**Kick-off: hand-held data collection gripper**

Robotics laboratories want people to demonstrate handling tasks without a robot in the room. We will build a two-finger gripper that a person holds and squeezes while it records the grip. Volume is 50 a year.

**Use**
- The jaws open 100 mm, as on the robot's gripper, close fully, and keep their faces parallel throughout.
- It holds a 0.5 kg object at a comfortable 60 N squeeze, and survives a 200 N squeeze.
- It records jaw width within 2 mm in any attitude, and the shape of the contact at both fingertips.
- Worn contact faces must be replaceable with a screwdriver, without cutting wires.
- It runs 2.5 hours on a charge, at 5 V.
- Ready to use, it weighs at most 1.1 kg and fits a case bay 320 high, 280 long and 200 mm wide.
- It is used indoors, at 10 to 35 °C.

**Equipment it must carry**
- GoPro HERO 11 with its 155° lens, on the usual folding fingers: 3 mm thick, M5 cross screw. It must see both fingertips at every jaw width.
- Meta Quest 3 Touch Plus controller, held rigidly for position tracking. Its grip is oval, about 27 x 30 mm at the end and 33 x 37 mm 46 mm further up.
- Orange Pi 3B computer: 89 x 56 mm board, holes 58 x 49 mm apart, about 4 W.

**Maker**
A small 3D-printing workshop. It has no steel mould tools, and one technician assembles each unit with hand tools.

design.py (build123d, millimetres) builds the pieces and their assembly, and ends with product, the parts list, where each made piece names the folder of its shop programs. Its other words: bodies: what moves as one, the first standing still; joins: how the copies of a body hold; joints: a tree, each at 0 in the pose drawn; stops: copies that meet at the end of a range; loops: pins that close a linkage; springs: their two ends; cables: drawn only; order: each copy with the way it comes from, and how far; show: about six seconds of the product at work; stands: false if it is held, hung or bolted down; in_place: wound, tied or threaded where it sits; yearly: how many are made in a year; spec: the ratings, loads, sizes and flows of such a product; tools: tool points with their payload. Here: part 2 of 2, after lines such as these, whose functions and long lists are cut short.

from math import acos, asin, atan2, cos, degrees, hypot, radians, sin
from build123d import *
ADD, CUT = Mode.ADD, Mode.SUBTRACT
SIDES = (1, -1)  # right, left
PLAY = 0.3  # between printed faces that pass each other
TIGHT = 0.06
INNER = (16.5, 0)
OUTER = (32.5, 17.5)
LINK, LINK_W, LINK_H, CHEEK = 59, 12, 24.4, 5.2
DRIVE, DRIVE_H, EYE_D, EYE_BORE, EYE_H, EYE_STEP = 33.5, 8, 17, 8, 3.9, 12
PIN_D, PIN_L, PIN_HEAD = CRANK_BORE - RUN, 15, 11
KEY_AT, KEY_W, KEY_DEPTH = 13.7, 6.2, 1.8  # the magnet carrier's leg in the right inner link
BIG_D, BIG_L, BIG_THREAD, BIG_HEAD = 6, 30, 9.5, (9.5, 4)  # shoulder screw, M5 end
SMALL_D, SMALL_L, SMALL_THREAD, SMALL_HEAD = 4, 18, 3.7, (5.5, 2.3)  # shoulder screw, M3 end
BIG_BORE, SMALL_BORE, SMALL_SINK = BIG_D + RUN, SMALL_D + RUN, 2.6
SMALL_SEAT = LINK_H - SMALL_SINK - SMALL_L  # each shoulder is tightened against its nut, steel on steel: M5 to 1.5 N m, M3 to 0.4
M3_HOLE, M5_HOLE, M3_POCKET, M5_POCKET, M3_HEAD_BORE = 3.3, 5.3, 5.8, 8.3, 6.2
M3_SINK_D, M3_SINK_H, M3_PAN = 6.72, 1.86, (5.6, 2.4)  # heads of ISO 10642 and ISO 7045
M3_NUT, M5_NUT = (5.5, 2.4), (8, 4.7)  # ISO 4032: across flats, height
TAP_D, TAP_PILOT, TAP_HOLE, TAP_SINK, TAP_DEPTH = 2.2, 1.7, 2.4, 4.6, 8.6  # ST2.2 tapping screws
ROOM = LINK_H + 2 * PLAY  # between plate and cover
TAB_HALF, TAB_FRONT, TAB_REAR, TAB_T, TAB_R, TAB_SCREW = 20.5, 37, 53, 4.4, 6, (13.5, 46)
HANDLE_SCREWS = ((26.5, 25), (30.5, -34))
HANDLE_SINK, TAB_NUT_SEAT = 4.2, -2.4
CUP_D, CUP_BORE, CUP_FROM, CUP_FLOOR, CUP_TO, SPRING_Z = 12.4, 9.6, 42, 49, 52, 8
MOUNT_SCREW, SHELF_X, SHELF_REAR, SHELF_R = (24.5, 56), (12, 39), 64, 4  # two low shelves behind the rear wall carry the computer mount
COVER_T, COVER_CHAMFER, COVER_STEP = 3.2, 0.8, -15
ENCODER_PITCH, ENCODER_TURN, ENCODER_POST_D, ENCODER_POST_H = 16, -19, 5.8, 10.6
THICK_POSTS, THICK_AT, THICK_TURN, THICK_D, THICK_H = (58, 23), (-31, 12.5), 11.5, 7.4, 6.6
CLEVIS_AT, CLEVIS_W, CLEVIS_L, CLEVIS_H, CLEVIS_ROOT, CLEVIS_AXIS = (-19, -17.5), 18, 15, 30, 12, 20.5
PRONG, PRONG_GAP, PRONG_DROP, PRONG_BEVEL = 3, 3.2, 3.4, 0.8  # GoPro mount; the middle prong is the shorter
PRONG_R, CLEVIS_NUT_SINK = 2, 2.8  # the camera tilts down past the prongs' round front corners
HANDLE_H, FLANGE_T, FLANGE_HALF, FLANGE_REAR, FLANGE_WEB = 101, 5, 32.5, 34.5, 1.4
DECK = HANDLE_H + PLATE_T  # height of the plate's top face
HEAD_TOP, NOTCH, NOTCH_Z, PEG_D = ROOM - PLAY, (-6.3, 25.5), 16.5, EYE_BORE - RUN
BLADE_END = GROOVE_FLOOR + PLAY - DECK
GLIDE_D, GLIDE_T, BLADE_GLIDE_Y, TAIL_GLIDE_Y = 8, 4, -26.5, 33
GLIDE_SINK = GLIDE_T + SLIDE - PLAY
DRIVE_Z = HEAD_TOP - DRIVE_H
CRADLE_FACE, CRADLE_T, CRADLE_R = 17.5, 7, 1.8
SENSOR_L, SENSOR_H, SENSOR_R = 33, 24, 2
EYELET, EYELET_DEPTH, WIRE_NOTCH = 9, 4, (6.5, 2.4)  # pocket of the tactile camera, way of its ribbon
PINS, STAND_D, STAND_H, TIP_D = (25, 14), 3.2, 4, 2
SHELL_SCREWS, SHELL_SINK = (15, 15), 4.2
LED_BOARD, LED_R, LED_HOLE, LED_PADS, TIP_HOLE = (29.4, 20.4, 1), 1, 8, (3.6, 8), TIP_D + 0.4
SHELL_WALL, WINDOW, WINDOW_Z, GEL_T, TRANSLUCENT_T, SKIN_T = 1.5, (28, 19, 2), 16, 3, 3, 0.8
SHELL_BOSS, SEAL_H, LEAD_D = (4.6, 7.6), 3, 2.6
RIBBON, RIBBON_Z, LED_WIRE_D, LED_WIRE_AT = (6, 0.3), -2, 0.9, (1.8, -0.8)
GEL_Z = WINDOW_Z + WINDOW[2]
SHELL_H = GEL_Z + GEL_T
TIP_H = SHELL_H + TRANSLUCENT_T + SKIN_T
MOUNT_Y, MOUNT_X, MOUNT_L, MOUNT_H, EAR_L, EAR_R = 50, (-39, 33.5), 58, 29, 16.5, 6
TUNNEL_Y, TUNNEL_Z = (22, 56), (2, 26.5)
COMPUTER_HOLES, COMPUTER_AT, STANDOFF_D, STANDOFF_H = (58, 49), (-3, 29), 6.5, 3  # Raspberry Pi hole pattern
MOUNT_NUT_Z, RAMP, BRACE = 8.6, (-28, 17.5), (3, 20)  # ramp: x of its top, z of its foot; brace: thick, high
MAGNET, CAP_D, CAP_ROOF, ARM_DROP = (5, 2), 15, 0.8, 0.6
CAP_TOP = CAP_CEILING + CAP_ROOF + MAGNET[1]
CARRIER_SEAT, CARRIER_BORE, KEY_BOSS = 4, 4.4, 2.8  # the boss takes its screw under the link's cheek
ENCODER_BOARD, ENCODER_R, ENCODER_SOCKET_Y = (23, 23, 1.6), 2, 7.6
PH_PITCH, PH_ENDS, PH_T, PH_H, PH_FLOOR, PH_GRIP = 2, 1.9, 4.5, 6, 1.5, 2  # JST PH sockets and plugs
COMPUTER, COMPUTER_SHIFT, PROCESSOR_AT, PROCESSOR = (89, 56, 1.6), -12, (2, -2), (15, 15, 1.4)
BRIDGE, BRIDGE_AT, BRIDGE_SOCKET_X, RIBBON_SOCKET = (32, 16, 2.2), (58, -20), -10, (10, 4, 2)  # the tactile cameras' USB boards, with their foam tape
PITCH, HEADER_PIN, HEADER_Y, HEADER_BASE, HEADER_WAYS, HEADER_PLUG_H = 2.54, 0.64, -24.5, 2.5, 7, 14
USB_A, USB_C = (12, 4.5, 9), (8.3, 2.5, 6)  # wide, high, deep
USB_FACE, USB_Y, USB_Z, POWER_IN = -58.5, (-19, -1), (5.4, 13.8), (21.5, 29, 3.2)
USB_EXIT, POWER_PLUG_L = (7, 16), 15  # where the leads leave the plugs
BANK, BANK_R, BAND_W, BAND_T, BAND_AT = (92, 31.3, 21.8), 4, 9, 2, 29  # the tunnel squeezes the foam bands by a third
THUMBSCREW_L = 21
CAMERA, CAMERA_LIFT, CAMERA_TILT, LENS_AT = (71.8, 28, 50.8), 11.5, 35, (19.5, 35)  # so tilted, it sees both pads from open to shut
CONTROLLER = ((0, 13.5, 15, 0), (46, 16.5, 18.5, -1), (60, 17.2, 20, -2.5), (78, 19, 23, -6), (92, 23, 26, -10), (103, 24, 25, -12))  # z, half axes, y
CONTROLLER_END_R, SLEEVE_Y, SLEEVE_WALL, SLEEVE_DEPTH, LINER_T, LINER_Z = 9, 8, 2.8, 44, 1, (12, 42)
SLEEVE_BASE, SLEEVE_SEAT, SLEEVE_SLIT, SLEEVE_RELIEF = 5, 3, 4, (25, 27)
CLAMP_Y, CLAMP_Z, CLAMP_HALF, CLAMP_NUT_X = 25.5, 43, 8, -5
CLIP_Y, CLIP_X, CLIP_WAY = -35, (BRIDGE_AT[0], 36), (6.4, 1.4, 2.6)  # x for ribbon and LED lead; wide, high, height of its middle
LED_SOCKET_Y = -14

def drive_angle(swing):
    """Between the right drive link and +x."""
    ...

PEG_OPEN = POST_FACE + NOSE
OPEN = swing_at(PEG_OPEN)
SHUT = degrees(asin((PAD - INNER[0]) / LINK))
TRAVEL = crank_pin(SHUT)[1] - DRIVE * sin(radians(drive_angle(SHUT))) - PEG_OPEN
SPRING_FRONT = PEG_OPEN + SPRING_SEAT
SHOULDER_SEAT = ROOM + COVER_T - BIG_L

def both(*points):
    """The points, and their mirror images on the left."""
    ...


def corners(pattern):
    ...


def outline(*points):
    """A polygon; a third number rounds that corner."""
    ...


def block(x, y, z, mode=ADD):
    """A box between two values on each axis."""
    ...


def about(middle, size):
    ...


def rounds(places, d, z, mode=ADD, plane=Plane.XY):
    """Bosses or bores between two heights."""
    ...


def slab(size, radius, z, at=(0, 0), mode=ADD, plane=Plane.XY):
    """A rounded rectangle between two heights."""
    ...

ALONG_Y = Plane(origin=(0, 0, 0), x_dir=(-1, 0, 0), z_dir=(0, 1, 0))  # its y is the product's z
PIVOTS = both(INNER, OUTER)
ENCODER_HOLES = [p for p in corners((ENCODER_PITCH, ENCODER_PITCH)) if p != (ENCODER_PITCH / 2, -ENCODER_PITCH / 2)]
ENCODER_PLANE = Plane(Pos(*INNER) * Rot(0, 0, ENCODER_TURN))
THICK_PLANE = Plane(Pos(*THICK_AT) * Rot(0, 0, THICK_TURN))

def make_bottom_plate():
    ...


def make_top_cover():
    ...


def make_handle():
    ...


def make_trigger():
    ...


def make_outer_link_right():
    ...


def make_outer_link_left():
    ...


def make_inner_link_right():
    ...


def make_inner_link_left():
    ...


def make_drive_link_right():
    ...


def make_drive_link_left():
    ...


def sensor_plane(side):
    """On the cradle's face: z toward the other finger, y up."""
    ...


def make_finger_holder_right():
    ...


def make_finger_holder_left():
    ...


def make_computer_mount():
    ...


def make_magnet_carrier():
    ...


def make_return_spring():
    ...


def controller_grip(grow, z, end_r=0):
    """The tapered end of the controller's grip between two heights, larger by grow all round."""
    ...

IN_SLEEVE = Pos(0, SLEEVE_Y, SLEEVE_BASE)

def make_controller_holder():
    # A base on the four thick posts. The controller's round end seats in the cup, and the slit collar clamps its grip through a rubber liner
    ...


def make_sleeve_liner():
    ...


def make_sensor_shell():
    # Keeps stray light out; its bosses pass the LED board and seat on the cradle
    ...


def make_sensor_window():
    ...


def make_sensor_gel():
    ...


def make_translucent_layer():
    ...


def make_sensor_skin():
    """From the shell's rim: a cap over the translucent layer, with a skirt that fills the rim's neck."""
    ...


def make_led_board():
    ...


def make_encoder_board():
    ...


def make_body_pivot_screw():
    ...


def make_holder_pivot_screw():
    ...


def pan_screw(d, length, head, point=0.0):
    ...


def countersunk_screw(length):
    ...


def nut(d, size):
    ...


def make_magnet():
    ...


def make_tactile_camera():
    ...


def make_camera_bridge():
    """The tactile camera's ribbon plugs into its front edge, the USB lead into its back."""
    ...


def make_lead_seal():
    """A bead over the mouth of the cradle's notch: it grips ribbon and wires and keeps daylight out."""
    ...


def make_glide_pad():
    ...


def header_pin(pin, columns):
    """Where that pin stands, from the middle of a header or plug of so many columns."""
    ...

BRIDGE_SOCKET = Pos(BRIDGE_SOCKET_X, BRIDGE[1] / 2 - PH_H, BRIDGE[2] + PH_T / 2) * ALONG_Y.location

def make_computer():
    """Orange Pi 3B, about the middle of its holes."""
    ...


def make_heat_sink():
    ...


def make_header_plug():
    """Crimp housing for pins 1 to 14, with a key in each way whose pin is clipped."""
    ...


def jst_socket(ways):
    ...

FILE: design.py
def jst_plug(ways):
    wide = ways * PH_PITCH + PH_ENDS
    with BuildPart() as part:
        block(about(0, wide - 1 + TIGHT), about(0, PH_T - 1 + TIGHT), (PH_FLOOR, PH_H))
        block(about(0, wide / 2 - 0.2), (0, PH_T / 2), (PH_FLOOR, PH_H))
        block(about(0, wide), about(0, PH_T), (PH_H, PH_H + PH_GRIP))
    return part.part


def make_usb_plug():
    """Angled USB-A plug: it goes in along +x, and its lead leaves along -y."""
    x, y = USB_EXIT
    with BuildPart() as part:
        block((0, USB_A[2]), about(0, USB_A[0] + TIGHT), about(0, USB_A[1] + TIGHT))
        slab((15.5, 7.6), 2, (-13, 0), plane=Plane.YZ)
        rounds([(x, 0)], 5.5, (-y, 0), ADD, ALONG_Y)
    return part.part


def make_power_plug():
    with BuildPart() as part:
        slab((USB_C[0] + TIGHT, USB_C[1] + TIGHT), 1.2, (-USB_C[2], 0), plane=ALONG_Y)
        slab((11.5, 6), 2.5, (0, POWER_PLUG_L), plane=ALONG_Y)
    return part.part


def make_power_bank():
    with BuildPart() as part:
        slab(BANK[1:], BANK_R, about(0, BANK[0]), plane=Plane.YZ)
        chamfer(part.edges().group_by(Axis.X)[0] + part.edges().group_by(Axis.X)[-1], 1)
        block((BANK[0] / 2 - USB_A[2], BANK[0] / 2), about(0, USB_A[0]), about(0, USB_A[1]), CUT)
        slab(USB_C, 1.2, (BANK[0] / 2 - USB_C[2], BANK[0] / 2), (0, -7), CUT, Plane.YZ)  # charging socket
    return part.part


def make_bank_band():
    with BuildPart() as part:
        slab([size + 2 * BAND_T for size in BANK[1:]], BANK_R + BAND_T, about(0, BAND_W), plane=Plane.YZ)
        slab(BANK[1:], BANK_R, about(0, BAND_W), mode=CUT, plane=Plane.YZ)
    return part.part


FRONT = Plane.XZ  # its z is the product's -y
LENS = (LENS_AT[0], CAMERA_LIFT + LENS_AT[1])
LENS_FACE, LENS_NECK = CAMERA[1] / 2 + 5.6, 24


def make_wrist_camera():
    """GoPro, about the axis of its folding fingers, looking along -y."""
    w, depth, h = CAMERA
    middle, top = CAMERA_LIFT + h / 2, CAMERA_LIFT + h
    with BuildPart() as part:
        slab((w, h), 7, about(0, depth), (0, middle), plane=FRONT)
        fillet(part.edges().group_by(Axis.Y)[0] + part.edges().group_by(Axis.Y)[-1], 2)
        slab((31, 31), 6, (0, LENS_FACE), LENS, plane=FRONT)
        rounds([LENS], LENS_NECK + TIGHT, (LENS_FACE, LENS_FACE + 3), ADD, FRONT)
        slab((28, 28), 3, (depth / 2 - 0.4, depth / 2), (-17, middle + 6), CUT, FRONT)  # screens
        slab((w - 9, h - 9), 3, (-depth / 2, 0.4 - depth / 2), (0, middle), CUT, FRONT)
        slab((14, 12), 4, (top, top + 1), (-18, 0))  # shutter
        for side in SIDES:
            x = about(side * (PRONG + PRONG_GAP) / 2, PRONG)
            block(x, about(0, CLEVIS_L), (0, CAMERA_LIFT))
            rounds([(0, 0)], CLEVIS_L, x, ADD, Plane.YZ)
        rounds([(0, 0)], M5_HOLE, about(0, CLEVIS_W), CUT, Plane.YZ)
    return part.part


def make_fisheye_lens():
    with BuildPart() as part:
        slab((31, 31), 6, (0, 5))
        with BuildSketch(Plane.XZ):
            with BuildLine():
                Polyline((0, 15), (0, 5), (15, 5), (15, 10), (13, 10))
                RadiusArc((13, 10), (0, 15), -19.4)
            make_face()
        revolve(axis=Axis.Z)
        rounds([(0, 0)], LENS_NECK, (0, 3.5), CUT)
    return part.part


def make_thumbscrew():
    with BuildPart() as part:
        rounds([(0, 0)], 5, (-THUMBSCREW_L, 0))
        rounds([(0, 0)], 10, (0, 20))
        rounds([(0, 0)], 20, (20, 32))
        with Locations((0, 0, 26)):
            with PolarLocations(12.5, 4):
                Cylinder(6, 12, mode=CUT)
    return part.part


def make_controller():
    """Meta Quest 3 Touch Plus, standing on the end of its grip."""
    grip = controller_grip(0, (0, CONTROLLER[1][0]), CONTROLLER_END_R)
    face = Plane(Pos(0, -12, 104) * Rot(-22, 0, 0))
    with BuildPart() as part:
        add(grip)
        for z, across, along, y in CONTROLLER[1:]:
            with BuildSketch(Plane.XY.offset(z)):
                with Locations((0, y)):
                    Ellipse(across, along)
        loft()
        with BuildSketch(face * Plane.XZ.location * Plane.XY):
            add(outline((0, -16), (20, -16), (31, -2, 8), (31, 12, 2), (0, 12)))
        revolve(axis=Axis(face.origin, face.z_dir))
        rounds([(-9, -9)], 7, (12, 17), ADD, face)  # thumbstick, buttons and trigger
        rounds([(-9, -9)], 15, (17, 20), ADD, face)
        rounds([(11, -6), (7, 7)], 9, (12, 14), ADD, face)
        slab((18, 22), 6, (20, 39), (0, 90), plane=FRONT)
    return part.part


def make_cable_clip():
    w, h, z = CLIP_WAY
    with BuildPart() as part:
        slab((13, 10), 2, (0, 1.2))
        slab((w + 2.4, h + 2.4), 1, about(0, 6), (0, z), plane=FRONT)
        slab((w, h), 0.4, about(0, 6), (0, z), CUT, FRONT)
        block((0, w), about(0, 6), about(z, 0.6), CUT)  # springs open for the leads
    return part.part


# Places
UPSIDE_DOWN = Rot(180, 0, 0)
REACH = (LINK * sin(radians(OPEN)), -LINK * cos(radians(OPEN)))
ON_DECK = Pos(Z=DECK)
ON_COVER = Pos(Z=DECK + ROOM + COVER_T)
ON_MOUNT = Pos(0, MOUNT_Y, DECK)
ON_COMPUTER = ON_MOUNT * Pos(*COMPUTER_AT, MOUNT_H + STANDOFF_H)
ON_ENCODER = ON_COVER * ENCODER_PLANE.location * Pos(Z=ENCODER_POST_H)
ON_SOCKET = ON_ENCODER * Pos(0, ENCODER_SOCKET_Y, ENCODER_BOARD[2])
ON_POSTS = ON_COVER * THICK_PLANE.location * Pos(Z=THICK_H)
ON_CLEVIS = ON_COVER * Pos(*CLEVIS_AT, CLEVIS_AXIS)
ON_CAMERA = ON_CLEVIS * Rot(CAMERA_TILT, 0, 0)
ON_BANK = ON_MOUNT * Pos(COMPUTER_AT[0], sum(TUNNEL_Y) / 2, sum(TUNNEL_Z) / 2)
ON_HEADER = ON_COMPUTER * Pos((10 - HEADER_WAYS / 2) * PITCH, HEADER_Y, COMPUTER[2] + HEADER_BASE)
ON_TRIGGER = Pos(0, PEG_OPEN, DECK)
USB_PLUGS = [ON_COMPUTER * Pos(USB_FACE, USB_Y[1], USB_Z[0]), ON_COMPUTER * Pos(USB_FACE, USB_Y[0], USB_Z[1]), ON_BANK * Pos(X=BANK[0] / 2) * Rot(0, 0, 180)]
POWER_PLUG = ON_COMPUTER * Pos(*POWER_IN)


def on_link(side, pivot):
    return Pos(side * pivot[0], pivot[1], DECK + PLAY) * Rot(0, 0, side * OPEN - 90)


def on_drive_link(side):
    return Pos(0, PEG_OPEN, DECK + DRIVE_Z) * Rot(0, 0, 90 + side * (drive_angle(OPEN) - 90))


def on_holder(side):
    return Pos(side * (INNER[0] + REACH[0]), INNER[1] + REACH[1], DECK + ROOM / 2)


def on_sensor(side, z=0):
    return on_holder(side) * sensor_plane(side).location * Pos(Z=z)


def on_bridge(side):
    return ON_COVER * Pos(side * BRIDGE_AT[0], BRIDGE_AT[1])


def on_led_socket(side):
    return ON_COVER * Pos(side * CLIP_X[1], LED_SOCKET_Y, PH_T / 2) * FRONT.location


def point(place, x=0, y=0, z=0):
    return list((place * Pos(x, y, z)).position)


ON_CARRIER = on_link(1, INNER) * Pos(Z=LINK_H - KEY_DEPTH)
LINK_ENDS = [on_link(side, pivot) * Pos(X=LINK) for side in SIDES for pivot in (INNER, OUTER)]

if __name__ == "__main__":
    m3_nut, m5_nut, pivot_screw, holder_screw = nut(3, M3_NUT), nut(5, M5_NUT), make_body_pivot_screw(), make_holder_pivot_screw()
    handle_screw, cover_screw, mount_screw = pan_screw(3, 8, M3_PAN), countersunk_screw(35), countersunk_screw(20)
    short_screw, long_screw = (pan_screw(TAP_D, length, (4.2, 1.8), 1.7) for length in (6.5, 9.5))
    eyelet, led_board, shell, window, gel, skin = make_tactile_camera(), make_led_board(), make_sensor_shell(), make_sensor_window(), make_sensor_gel(), make_sensor_skin()
    translucent, bridge, led_socket, led_plug, four_way_plug = make_translucent_layer(), make_camera_bridge(), jst_socket(2), jst_plug(2), jst_plug(4)
    usb_plug, clip, seal, band, glide_pad = make_usb_plug(), make_cable_clip(), make_lead_seal(), make_bank_band(), make_glide_pad()
    clamp = ON_POSTS * Pos(0, SLEEVE_Y + CLAMP_Y, CLAMP_Z) * Plane.YZ.location
    assembly = Compound(children=[
        ON_DECK * make_bottom_plate(),  # Bottom plate-1
        Pos() * make_handle(),  # Handle-1
        Pos(Z=DECK + ROOM) * make_top_cover(),  # Top cover-1
        ON_TRIGGER * make_trigger(),  # Trigger-1
        ON_TRIGGER * Pos(0, BLADE_GLIDE_Y, BLADE_END + GLIDE_SINK - GLIDE_T) * glide_pad,  # Glide pad-1
        ON_TRIGGER * Pos(0, TAIL_GLIDE_Y, HEAD_TOP - GLIDE_SINK) * glide_pad,  # Glide pad-2
        Pos(0, SPRING_FRONT, DECK + SPRING_Z) * ALONG_Y.location * make_return_spring(),  # Return spring-1
        on_link(1, OUTER) * make_outer_link_right(),  # Outer link right-1
        on_link(-1, OUTER) * make_outer_link_left(),  # Outer link left-1
        on_link(1, INNER) * make_inner_link_right(),  # Inner link right-1
        on_link(-1, INNER) * make_inner_link_left(),  # Inner link left-1
        on_drive_link(1) * make_drive_link_right(),  # Drive link right-1
        on_drive_link(-1) * make_drive_link_left(),  # Drive link left-1
        on_holder(1) * make_finger_holder_right(),  # Finger holder right-1
        on_holder(-1) * make_finger_holder_left(),  # Finger holder left-1
        ON_MOUNT * make_computer_mount(),  # Computer mount-1
        ON_CARRIER * make_magnet_carrier(),  # Magnet carrier-1
        *[ON_COVER * Pos(*p) * pivot_screw for p in PIVOTS],  # Body pivot screw
        *[Pos(*p, DECK + SHOULDER_SEAT - M5_NUT[1]) * m5_nut for p in PIVOTS],  # Body pivot nut
        *[end * Pos(Z=LINK_H - SMALL_SINK) * holder_screw for end in LINK_ENDS],  # Holder pivot screw
        *[end * Pos(Z=SMALL_SEAT - M3_NUT[1]) * m3_nut for end in LINK_ENDS],  # Holder pivot nut
        *[Pos(*p, DECK - HANDLE_SINK) * handle_screw for p in both(*HANDLE_SCREWS)],  # Handle screw
        *[Pos(*p, HANDLE_H - FLANGE_WEB - M3_NUT[1]) * m3_nut for p in both(*HANDLE_SCREWS)],  # Handle nut
        *[Pos(*p, DECK + ROOM + TAB_T) * cover_screw for p in both(TAB_SCREW)],  # Cover screw
        *[Pos(*p, DECK + TAB_NUT_SEAT - M3_NUT[1]) * m3_nut for p in both(TAB_SCREW)],  # Cover nut
        *[Pos(*p, HANDLE_H) * UPSIDE_DOWN * mount_screw for p in both(MOUNT_SCREW)],  # Mount screw
        *[Pos(*p, DECK + MOUNT_NUT_Z) * m3_nut for p in both(MOUNT_SCREW)],  # Mount nut
        ON_CARRIER * Pos(Z=CAP_TOP - MAGNET[1]) * make_magnet(),  # Magnet-1
        ON_CARRIER * Pos(KEY_AT, 0, CARRIER_SEAT) * long_screw,  # Carrier screw-1
        ON_ENCODER * make_encoder_board(),  # Encoder board-1
        *[ON_ENCODER * Pos(*p, ENCODER_BOARD[2]) * long_screw for p in ENCODER_HOLES],  # Encoder screw
        ON_SOCKET * jst_socket(4),  # Encoder socket-1
        ON_SOCKET * four_way_plug,  # Encoder plug-1
        *[on_sensor(s) * eyelet for s in SIDES],  # Tactile camera
        *[on_sensor(s, STAND_H) * led_board for s in SIDES],  # LED board
        *[on_sensor(s) * shell for s in SIDES],  # Sensor shell
        *[on_sensor(s, WINDOW_Z) * window for s in SIDES],  # Sensor window
        *[on_sensor(s, GEL_Z) * gel for s in SIDES],  # Sensor gel
        *[on_sensor(s, SHELL_H) * translucent for s in SIDES],  # Translucent layer
        *[on_sensor(s, SHELL_H) * skin for s in SIDES],  # Sensor skin
        *[on_sensor(s, SHELL_SINK - CRADLE_T) * Pos(*p) * UPSIDE_DOWN * long_screw for s in SIDES for p in corners(SHELL_SCREWS)],  # Sensor screw
        *[on_sensor(s) * Pos(Y=SENSOR_H / 2) * ALONG_Y.location * seal for s in SIDES],  # Lead seal
        *[on_bridge(s) * bridge for s in SIDES],  # Camera bridge
        *[on_bridge(s) * BRIDGE_SOCKET * four_way_plug for s in SIDES],  # Bridge plug
        *[on_led_socket(s) * led_socket for s in SIDES],  # LED socket
        *[on_led_socket(s) * led_plug for s in SIDES],  # LED plug
        ON_COMPUTER * make_computer(),  # Computer-1
        ON_COMPUTER * Pos(*PROCESSOR_AT, COMPUTER[2] + PROCESSOR[2]) * make_heat_sink(),  # Heat sink-1
        *[ON_COMPUTER * Pos(*p, COMPUTER[2]) * short_screw for p in corners(COMPUTER_HOLES)],  # Computer screw
        ON_HEADER * make_header_plug(),  # Header plug-1
        *[place * usb_plug for place in USB_PLUGS],  # USB plug
        POWER_PLUG * make_power_plug(),  # Power plug-1
        ON_BANK * make_power_bank(),  # Power bank-1
        *[ON_BANK * Pos(X=s * BAND_AT) * band for s in SIDES],  # Bank band
        *[ON_COVER * Pos(*p) * clip for p in both(*[(x, CLIP_Y) for x in CLIP_X])],  # Cable clip
        ON_POSTS * make_controller_holder(),  # Controller holder-1
        *[ON_POSTS * Pos(*p, SLEEVE_SEAT) * long_screw for p in corners(THICK_POSTS)],  # Controller holder screw
        ON_POSTS * IN_SLEEVE * make_sleeve_liner(),  # Sleeve liner-1
        ON_POSTS * IN_SLEEVE * make_controller(),  # Controller-1
        clamp * Pos(Z=CLAMP_HALF) * pan_screw(3, 16, M3_PAN),  # Clamp screw-1
        clamp * Pos(Z=CLAMP_NUT_X - M3_NUT[1]) * m3_nut,  # Clamp nut-1
        ON_CAMERA * make_wrist_camera(),  # Wrist camera-1
        ON_CAMERA * FRONT.location * Pos(*LENS, LENS_FACE) * make_fisheye_lens(),  # Fisheye lens-1
        ON_CLEVIS * Pos(X=-CLEVIS_W / 2) * Rot(0, -90, 0) * make_thumbscrew(),  # Thumbscrew-1
        ON_CLEVIS * Pos(X=CLEVIS_W / 2 - CLEVIS_NUT_SINK) * Plane.YZ.location * m5_nut,  # Thumbscrew nut-1
    ])


UP, DOWN, RIGHT, LEFT, BACK, FORE = [0, 0, 1], [0, 0, -1], [1, 0, 0], [-1, 0, 0], [0, 1, 0], [0, -1, 0]
HAND = {1: "right", -1: "left"}


def way(place, x=0, y=0, z=0):
    return list((place * Pos(x, y, z)).position - place.position)


def copies(name, first, last=None):
    return [f"{name}-{n}" for n in range(first, (last or first) + 1)]


def put(names, source, travel):
    return {"put": names, "from": source, "travel": travel}


def made(folder, material="PLA", finish="white plastic"):
    return {"folder": folder, "material": material, "finish": finish}


def unit(name, finish, grams, material="ABS"):
    return {"bought": name, "finish": finish, "material": material, "grams": grams}


def threaded(name, grams, d, pitch, start, end, finish="stainless steel"):
    return {**unit(name, finish, grams, "stainless steel 304"), "threads": [{"male": True, "d": d, "pitch": pitch, "from": [0, 0, -start], "to": [0, 0, -end]}]}


def steel(name):
    return {"bought": name, "finish": "stainless steel"}


def fingertip(n):
    return [f"{name}-{n}" for name in ("Tactile camera", "LED board", "Sensor shell", "Sensor window", "Sensor gel", "Translucent layer", "Sensor skin", "Lead seal")] + copies("Sensor screw", 4 * n - 3, 4 * n)


def arm_bodies(side, n):
    hand = HAND[side]
    return {
        f"{hand} drive link": [f"Drive link {hand}-1"],
        f"{hand} outer link": [f"Outer link {hand}-1", f"Holder pivot screw-{2 * n}", f"Holder pivot nut-{2 * n}"],
        f"{hand} inner link": [f"Inner link {hand}-1", f"Holder pivot screw-{2 * n - 1}", f"Holder pivot nut-{2 * n - 1}"] + (["Magnet carrier-1", "Magnet-1", "Carrier screw-1"] if side > 0 else []),
        f"{hand} finger": [f"Finger holder {hand}-1", *fingertip(n)],
    }


def arm_joints(side):
    hand = HAND[side]

    def hinge(name, on, moves, at, span):
        return {"name": f"{hand} {name}", "type": "hinge", "on": on, "moves": f"{hand} {moves}", "at": at, "axis": [0, 0, -side], "range": sorted((0, span))}

    return [
        hinge("eye", "trigger", "drive link", point(on_drive_link(side), z=DRIVE_H / 2), drive_angle(OPEN) - drive_angle(SHUT)),
        hinge("outer pivot", "frame", "outer link", point(on_link(side, OUTER), z=LINK_H / 2), OPEN - SHUT),
        hinge("inner pivot", "frame", "inner link", point(on_link(side, INNER), z=LINK_H / 2), OPEN - SHUT),
        hinge("holder pivot", f"{hand} outer link", "finger", point(on_link(side, OUTER), LINK, z=LINK_H / 2), SHUT - OPEN),
    ]


def arm_loops(side):
    hand = HAND[side]
    return [
        {"between": [f"{hand} drive link", f"{hand} outer link"], "at": point(on_drive_link(side), DRIVE, z=-PIN_L / 2), "axis": UP},
        {"between": [f"{hand} finger", f"{hand} inner link"], "at": point(on_holder(side)), "axis": UP},
    ]


def arm_steps(side, n):
    hand, inward, outward = HAND[side], [-side, 0, 0], [side, 0, 0]
    along_link = way(on_link(side, INNER), -1)
    return [
        {"group": f"{hand} pad", "steps": [
            {"put": [f"Sensor shell-{n}"]},
            put([f"Sensor window-{n}"], inward, 10),
            *[{"put": [f"{layer}-{n}"], "in_place": "poured"} for layer in ("Sensor gel", "Translucent layer", "Sensor skin")],
        ]},
        {"group": f"{hand} arm", "steps": [
            {"put": [f"Finger holder {hand}-1"]},
            put([f"Tactile camera-{n}"], inward, 12),
            put([f"LED board-{n}"], inward, 10),
            {"put": [f"Lead seal-{n}"], "in_place": "poured"},  # cures before the shell goes on
            put([f"@{hand} pad"], inward, 25),
            put(copies("Sensor screw", 4 * n - 3, 4 * n), outward, 20),
            put([f"Inner link {hand}-1", f"Outer link {hand}-1"], along_link, 25),
            put(copies("Holder pivot nut", 2 * n - 1, 2 * n), DOWN, 6),
            put(copies("Holder pivot screw", 2 * n - 1, 2 * n), UP, 26),
        ]},
        put([f"@{hand} arm"], UP, 35),
    ]


def over_deck(x, y, z, heading):
    return ["frame", [x, y, DECK + z], heading]


def from_fingertip(side, start, across, depth, clip_x, rise):
    """A lead from the fingertip, up through the cradle's notch, over the links with slack, and through its clip on the cover."""
    finger, place, z = f"{HAND[side]} finger", on_sensor(side), ROOM + COVER_T + CLIP_WAY[2]
    return [
        [finger, *start],
        *[[finger, point(place, across, SENSOR_H / 2 + up, depth), UP] for up in (0, SEAL_H)],
        [finger, point(place, across - side * 12, rise, depth), [-0.3 * side, 1, 0]],
        *[over_deck(clip_x, CLIP_Y + along, z, BACK) for along in (-5, 4)],
    ]


def into_usb_plug(place):
    return ["frame", point(place, -USB_EXIT[0], -USB_EXIT[1]), way(place, y=1)]


def into_header(pin):
    return ["frame", point(ON_HEADER, *header_pin(pin, HEADER_WAYS), HEADER_PLUG_H), DOWN]


def camera_ribbon(side):
    start = (point(on_sensor(side), 0, EYELET / 2 - 0.2, RIBBON_Z), UP)
    end = ["frame", point(on_bridge(side), 0, -BRIDGE[1] / 2, BRIDGE[2] + RIBBON_SOCKET[2] / 2), BACK]
    return {"d": RIBBON[1], "finish": "#b8741a plastic", "through": [*from_fingertip(side, start, 0, RIBBON_Z, side * CLIP_X[0], 39), end]}


def camera_lead(side, route, plug):
    start = ["frame", point(on_bridge(side) * BRIDGE_SOCKET, z=PH_H + PH_GRIP), BACK]
    return {"d": LEAD_D, "finish": "black rubber", "through": [start, *(over_deck(*p) for p in route), into_usb_plug(plug)]}


def led_wires(side, route, pins):
    """Plus and minus, from the pads of the LED board to its plug, and from the socket to two pins of the header."""
    place, socket, wires = on_sensor(side), on_led_socket(side), []
    for pad, finish, pin in zip((-1, 1), ("red plastic", "black plastic"), pins):
        start, across = (point(place, pad * LED_PADS[0] / 2, LED_PADS[1], STAND_H), way(place, z=-1)), pad * PH_PITCH / 2
        finger_side = from_fingertip(side, start, pad * LED_WIRE_AT[0], LED_WIRE_AT[1], side * CLIP_X[1] + across, 32 + pad)
        header_side = [over_deck(x + 0.7 * pad, y - 0.4 * pad, z + 0.4 * pad, heading) for x, y, z, heading in route]
        wires += [
            {"d": LED_WIRE_D, "finish": finish, "through": [*finger_side, ["frame", point(socket, across, z=PH_H + PH_GRIP), BACK]]},
            {"d": LED_WIRE_D, "finish": finish, "through": [["frame", point(socket, across), BACK], *header_side, into_header(pin)]},
        ]
    return wires


def encoder_wires():
    cores = (("blue plastic", 3), ("yellow plastic", 5), ("black plastic", 9), ("red plastic", 1))  # SDA, SCL, ground, 3.3 V
    return [
        {"d": 1.1, "finish": finish, "through": [["frame", point(ON_SOCKET, (n - 1.5) * PH_PITCH, 0, PH_H + PH_GRIP), UP], over_deck(16.5 + 1.3 * n, 31, 69 + n / 2, BACK), into_header(pin)]}
        for n, (finish, pin) in enumerate(cores)]


NUTS = {
    "Bottom plate-1": copies("Body pivot nut", 1, 4) + copies("Cover nut", 1, 2),
    "Handle-1": copies("Handle nut", 1, 4),
    "Top cover-1": ["Thumbscrew nut-1"],
    "Computer mount-1": ["Mount nut-2"],  # the other is caged in its slot
    "Controller holder-1": ["Clamp nut-1"],
    **{f"{link}-1": [f"Holder pivot nut-{n}"] for n, link in enumerate(("Inner link right", "Outer link right", "Inner link left", "Outer link left"), 1)},
}
CAST_ON = (("Sensor gel", "Sensor window"), ("Sensor gel", "Sensor shell"), ("Translucent layer", "Sensor gel"), ("Sensor skin", "Translucent layer"), ("Sensor skin", "Sensor shell"))

product = {
    "name": "Hand-held data collection gripper",
    "yearly": 50,
    "pieces": {
        "Bottom plate": made("bottom_plate"),
        "Handle": made("handle"),
        "Top cover": made("top_cover"),
        "Trigger": made("trigger"),
        "Outer link right": made("outer_link_right"),
        "Outer link left": made("outer_link_left"),
        "Inner link right": made("inner_link_right"),
        "Inner link left": made("inner_link_left"),
        "Drive link right": made("drive_link_right", "PA12"),
        "Drive link left": made("drive_link_left", "PA12"),
        "Finger holder right": made("finger_holder_right"),
        "Finger holder left": made("finger_holder_left"),
        "Computer mount": made("computer_mount", "PETG"),
        "Magnet carrier": made("magnet_carrier"),
        "Controller holder": made("controller_holder"),
        "Return spring": made("return_spring", "spring steel", "steel"),
        "Sensor shell": made("sensor_shell", "PLA", "black plastic"),
        "Sensor window": made("sensor_window", "acrylic", "clear"),
        "Sensor gel": made("sensor_gel", "silicone", "clear"),
        "Translucent layer": made("translucent_layer", "silicone", "#e6e4dc plastic"),  # Shore 00-30, milky: it scatters the LEDs' light back
        "Sensor skin": made("sensor_skin", "silicone", "black rubber"),

        "LED board": made("led_board", "FR4", "white plastic"),
        "Encoder board": made("encoder_board", "FR4", "white plastic"),
        "Body pivot screw": threaded("shoulder screw 6 x 30, M5", 10, 5, 0.8, BIG_L, BIG_L + BIG_THREAD),
        "Holder pivot screw": threaded("shoulder screw 4 x 18, M3", 2.4, 3, 0.5, SMALL_L, SMALL_L + SMALL_THREAD),
        "Handle screw": steel("ISO7045 M3x8"),
        "Cover screw": steel("ISO10642 M3x35"),
        "Mount screw": steel("ISO10642 M3x20"),
        "Clamp screw": steel("ISO7045 M3x16"),
        **{name: steel("ISO4032 M5") for name in ("Body pivot nut", "Thumbscrew nut")},
        **{name: steel("ISO4032 M3") for name in ("Holder pivot nut", "Handle nut", "Cover nut", "Mount nut", "Clamp nut")},
        **{name: steel("TAPPING 2.2x9.5") for name in ("Carrier screw", "Encoder screw", "Sensor screw", "Controller holder screw")},
        "Computer screw": steel("TAPPING 2.2x6.5"),
        "Magnet": {"bought": "MAGNET 5x2"},  # magnetised across its diameter
        "Tactile camera": unit("OV5640 camera head 0.2 W, 160 degree lens, on its 120 mm ribbon", "black plastic", 1),
        "Camera bridge": unit("USB bridge board for the camera head, 5 V 0.4 W", "#1f6b3a plastic", 3, "FR4"),
        "Heat sink": unit("self-adhesive heat sink 25 x 25 x 15", "aluminium", 10, "aluminium 6063-T6"),
        "Glide pad": unit("PTFE disc 8 x 4", "white plastic", 0.4, "PTFE"),
        "Sleeve liner": unit("self-adhesive EPDM strip 30 x 1", "black rubber", 3.5, "rubber EPDM"),
        "Computer": unit("Orange Pi 3B single-board computer 5 V 4 W", "#1d4f91 plastic", 50, "FR4"),
        "Power bank": unit("USB power bank 5 V 3 A 5000 mAh, with protection circuit and thermistor", "dark grey plastic", 110),
        "Bank band": unit("self-adhesive EPDM foam tape 9 x 2", "black rubber", 0.3, "foam"),
        "Encoder socket": unit("JST PH socket B4B-PH-K, 4 pins", "white plastic", 0.3, "PA6"),
        **{name: unit("JST PH plug PHR-4", "white plastic", 0.3, "PA6") for name in ("Encoder plug", "Bridge plug")},
        "LED socket": unit("JST PH in-line socket, 2 pins", "white plastic", 0.2, "PA6"),
        "LED plug": unit("JST PH plug PHR-2", "white plastic", 0.2, "PA6"),
        "Header plug": unit("crimp plug 2 x 7, 2.54 mm pitch, with four polarising keys", "black plastic", 1.2),
        "USB plug": unit("angled USB-A plug", "black plastic", 4, "PVC"),
        "Power plug": unit("USB-C plug 3 A", "black plastic", 2, "PVC"),
        "Lead seal": unit("neutral-cure silicone adhesive", "black rubber", 0.1, "silicone"),
        "Cable clip": unit("self-adhesive cable clip", "white plastic", 0.3, "PA6"),
        "Controller": unit("Meta Quest 3 Touch Plus controller with its AA cell", "#e2e2e0 plastic", 126),
        "Wrist camera": unit("GoPro HERO 11 action camera with its own cell", "black plastic", 154),
        "Fisheye lens": unit("GoPro Max Lens Mod, 155 degree lens", "#15181d plastic", 33, "glass"),  # glass in a plastic frame
        "Thumbscrew": threaded("GoPro thumbscrew M5", 10, 5, 0.8, 10, THUMBSCREW_L, "black plastic"),  # its knob is plastic
    },
    "bodies": {"frame": ["Bottom plate-1"], "trigger": ["Trigger-1", *copies("Glide pad", 1, 2)], **arm_bodies(1, 1), **arm_bodies(-1, 2)},
    "joins": [
        *[[f"{name} pivot screw-{n}", f"{name} pivot nut-{n}", "glue"] for name in ("Body", "Holder") for n in range(1, 5)],  # removable thread locker
        *[[nut_copy, host, "press"] for host, nuts in NUTS.items() for nut_copy in nuts],
        *[[pad, "Trigger-1", "press"] for pad in copies("Glide pad", 1, 2)],
        ["Magnet-1", "Magnet carrier-1", "glue"],
        *[[f"Sensor window-{n}", f"Sensor shell-{n}", "glue"] for n in (1, 2)],  # sealed all round with silicone adhesive
        *[[f"{layer}-{n}", f"{under}-{n}", "overmould"] for n in (1, 2) for layer, under in CAST_ON],  # poured cold and cured in place, on primed faces
        *[[f"{name}-{n}", f"Finger holder {HAND[side]}-1", "glue"] for n, side in enumerate(SIDES, 1) for name in ("Tactile camera", "LED board", "Lead seal")],
        ["Encoder socket-1", "Encoder board-1", "solder"],
        ["Encoder plug-1", "Encoder socket-1", "press"],  # held by its lock ramps, and pulls out by hand
        *[[f"{plug}-{n}", f"{socket}-{n}", "press"] for n in (1, 2) for plug, socket in (("Bridge plug", "Camera bridge"), ("LED plug", "LED socket"))],  # likewise
        *[[f"{name}-{n}", "Top cover-1", "glue"] for n in (1, 2) for name in ("Camera bridge", "LED socket")],  # on double-sided tape
        ["Heat sink-1", "Computer-1", "glue"],  # on its thermal tape
        *[[plug, "Computer-1", "press"] for plug in ("Header plug-1", "USB plug-1", "USB plug-2", "Power plug-1")],  # held by spring contacts
        ["USB plug-3", "Power bank-1", "press"],  # held by spring contacts
        *[[band, other, join] for band in copies("Bank band", 1, 2) for other, join in (("Power bank-1", "glue"), ("Computer mount-1", "press"))],
        *[[clip, "Top cover-1", "glue"] for clip in copies("Cable clip", 1, 4)],
        ["Sleeve liner-1", "Controller holder-1", "glue"],
        ["Controller-1", "Controller holder-1", "clamp"],
        ["Wrist camera-1", "Top cover-1", "clamp"],  # a hinge whose tilt is set once under the thumbscrew
        ["Fisheye lens-1", "Wrist camera-1", "press"],  # a quarter-turn bayonet
    ],
    "joints": [
        {"name": "trigger", "type": "slide", "on": "frame", "moves": "trigger", "at": [0, PEG_OPEN, DECK + SPRING_Z], "axis": BACK, "range": [0, TRAVEL]},
        *arm_joints(1),
        *arm_joints(-1),
    ],
    "loops": [*arm_loops(1), *arm_loops(-1)],
    "stops": [
        {"joint": "trigger", "at": 0, "between": ["Trigger-1", "Bottom plate-1"]},
        {"joint": "trigger", "at": TRAVEL, "between": ["Sensor skin-1", "Sensor skin-2"]},
    ],
    "springs": [{"copy": "Return spring-1", "from": ["trigger", [0, SPRING_FRONT, DECK + SPRING_Z]], "to": ["frame", [0, CUP_FLOOR, DECK + SPRING_Z]]}],
    "tools": [{"on": f"Sensor skin-{n}", "at": point(on_sensor(side, TIP_H)), "payload_kg": 0.5} for n, side in enumerate(SIDES, 1)],
    # 5 V, 3 A: the power bank, switched and protected by its own circuit -> power lead -> the computer's USB-C socket (1.2 A with all that it feeds).
    # 5 V, 0.12 A each: two USB sockets of the computer -> leads -> the bridge boards on the cover -> ribbons -> the tactile cameras.
    # 5 V, 27 mA each: header pins 2 and 4, ground on 6 and 14 -> two wires each -> the two-pin plugs on the cover -> the LED boards.
    # 3.3 V, 7 mA at most: header pins 1 and 9, with I2C on 3 and 5 -> four wires -> the encoder board.
    # Wrist camera and controller run on their own cells. Nothing is driven, so there is no stop button.
    "cables": [
        {"d": 3.2, "finish": "black rubber", "through": [
            ["frame", point(USB_PLUGS[2], -USB_EXIT[0], -USB_EXIT[1]), BACK], over_deck(50, 120, 17, [0, 1, 0.3]), over_deck(34, 139, 28, [-1, 0, 0.4]), ["frame", point(POWER_PLUG, y=POWER_PLUG_L), FORE]]},
        *[camera_ribbon(side) for side in SIDES],
        camera_lead(1, [(48, 22, 34, BACK), (24, 47.5, 32, LEFT), (-52, 47.5, 33, LEFT)], USB_PLUGS[0]),
        camera_lead(-1, [(-71, 10, 35, [0, 1, 0.2])], USB_PLUGS[1]),
        *led_wires(1, [(41, 8, 33, [0.1, 1, 0.3]), (36, 45, 54, [-0.4, 0.7, 0.4]), (28, 52, 58, LEFT)], (2, 6)),
        *led_wires(-1, [(-44, 8, 30.4, BACK), (-43, 32, 30.4, BACK), (-30, 43, 30.4, RIGHT), (-21, 43.5, 34, [1, 0, 0.3]), (-6, 43.5, 36, [1, 0, 0.4]), (0, 44, 46, UP), (4, 49, 58, [0.7, 0.7, 0])], (4, 14)),
        *encoder_wires(),
    ],
    "order": [
        {"put": ["Bottom plate-1"]},
        put(copies("Body pivot nut", 1, 4), DOWN, 8),
        put(["Handle-1"], DOWN, 10),
        put(copies("Handle nut", 1, 4), DOWN, 8),
        put(copies("Handle screw", 1, 4), UP, 15),
        {"group": "trigger", "steps": [{"put": ["Trigger-1"]}, put(["Glide pad-1"], DOWN, 6), put(["Glide pad-2"], UP, 6), put(["Return spring-1"], BACK, 60)]},
        {"put": ["@trigger"], "path": [[0, 15, 0], [0, 0, 135]]},  # a key in the keeper hole holds the spring; drawn out upward, it lets the spring into its cup
        *arm_steps(1, 1),
        *arm_steps(-1, 2),
        put(["Drive link right-1"], UP, 28),
        put(["Drive link left-1"], UP, 28),
        put(["Top cover-1"], UP, 10),
        put(copies("Body pivot screw", 1, 4), UP, 45),
        put(copies("Cover nut", 1, 2), DOWN, 10),
        put(copies("Cover screw", 1, 2), UP, 40),
        {"group": "mount", "steps": [{"put": ["Computer mount-1"]}, put(["Mount nut-1"], LEFT, 12), put(["Mount nut-2"], UP, 22)]},
        put(["@mount"], BACK, 20),
        put(copies("Mount screw", 1, 2), DOWN, 24),
        put(["Magnet carrier-1"], UP, 18),
        put(["Carrier screw-1"], UP, 20),
        put(["Magnet-1"], UP, 6),
        {"group": "encoder", "steps": [{"put": ["Encoder board-1"]}, put(["Encoder socket-1"], UP, 6)]},
        put(["@encoder"], UP, 10),
        put(copies("Encoder screw", 1, 3), UP, 10),
        put(["Computer-1"], UP, 10),
        put(copies("Computer screw", 1, 4), UP, 20),
        put(["Heat sink-1"], UP, 10),
        {"group": "bank", "steps": [{"put": ["Power bank-1"]}, {"put": copies("Bank band", 1, 2), "in_place": "wound"}]},
        put(["@bank"], RIGHT, 90),
        put(copies("Camera bridge", 1, 2) + copies("LED socket", 1, 2) + copies("Cable clip", 1, 4), UP, 8),
        put(copies("Bridge plug", 1, 2), BACK, 6),
        put(copies("LED plug", 1, 2), FORE, 6),
        {"group": "sleeve", "steps": [{"put": ["Controller holder-1"]}, put(["Sleeve liner-1"], UP, 35), put(["Clamp nut-1"], way(ON_POSTS, -1), 6)]},
        put(["@sleeve"], UP, 10),
        put(copies("Controller holder screw", 1, 4), UP, 14),
        put(["Controller-1"], UP, 48),
        put(["Clamp screw-1"], way(ON_POSTS, 1), 20),
        put(["Wrist camera-1"], way(ON_CAMERA, z=1), 20),
        put(["Fisheye lens-1"], way(ON_CAMERA, y=-1), 8),
        put(["Thumbscrew nut-1"], RIGHT, 8),
        put(["Thumbscrew-1"], LEFT, 26),
        put(["Encoder plug-1", "Header plug-1"], UP, 10),
        put(copies("USB plug", 1, 2), LEFT, 12),
        put(["USB plug-3"], RIGHT, 12),
        put(["Power plug-1"], BACK, 10),
    ],
    "show": [
        {"move": {"trigger": TRAVEL}, "seconds": 1.4},
        {"move": {"trigger": 0}, "seconds": 1.2},
        {"move": {"trigger": TRAVEL / 2}, "seconds": 0.9},
        {"move": {"trigger": TRAVEL}, "seconds": 1.2},
        {"move": {"trigger": 0}, "seconds": 1.3},
    ],
    "stands": False,  # it is carried in the hand and laid down; on its narrow foot it tips at 5 degrees
    "spec": {
        "grams": 960,
        "volts": 5,
        "watts": 6,
        "run_hours": 2.5,
        "loads": [{"joint": "trigger", "newtons": 60}],  # the working squeeze
        "work": [{"drive": "trigger", "by": "hand", "out": "right outer pivot", "travel": 53, "newtons": 400}],  # degrees, and N mm: 7 N at the finger
    },
}
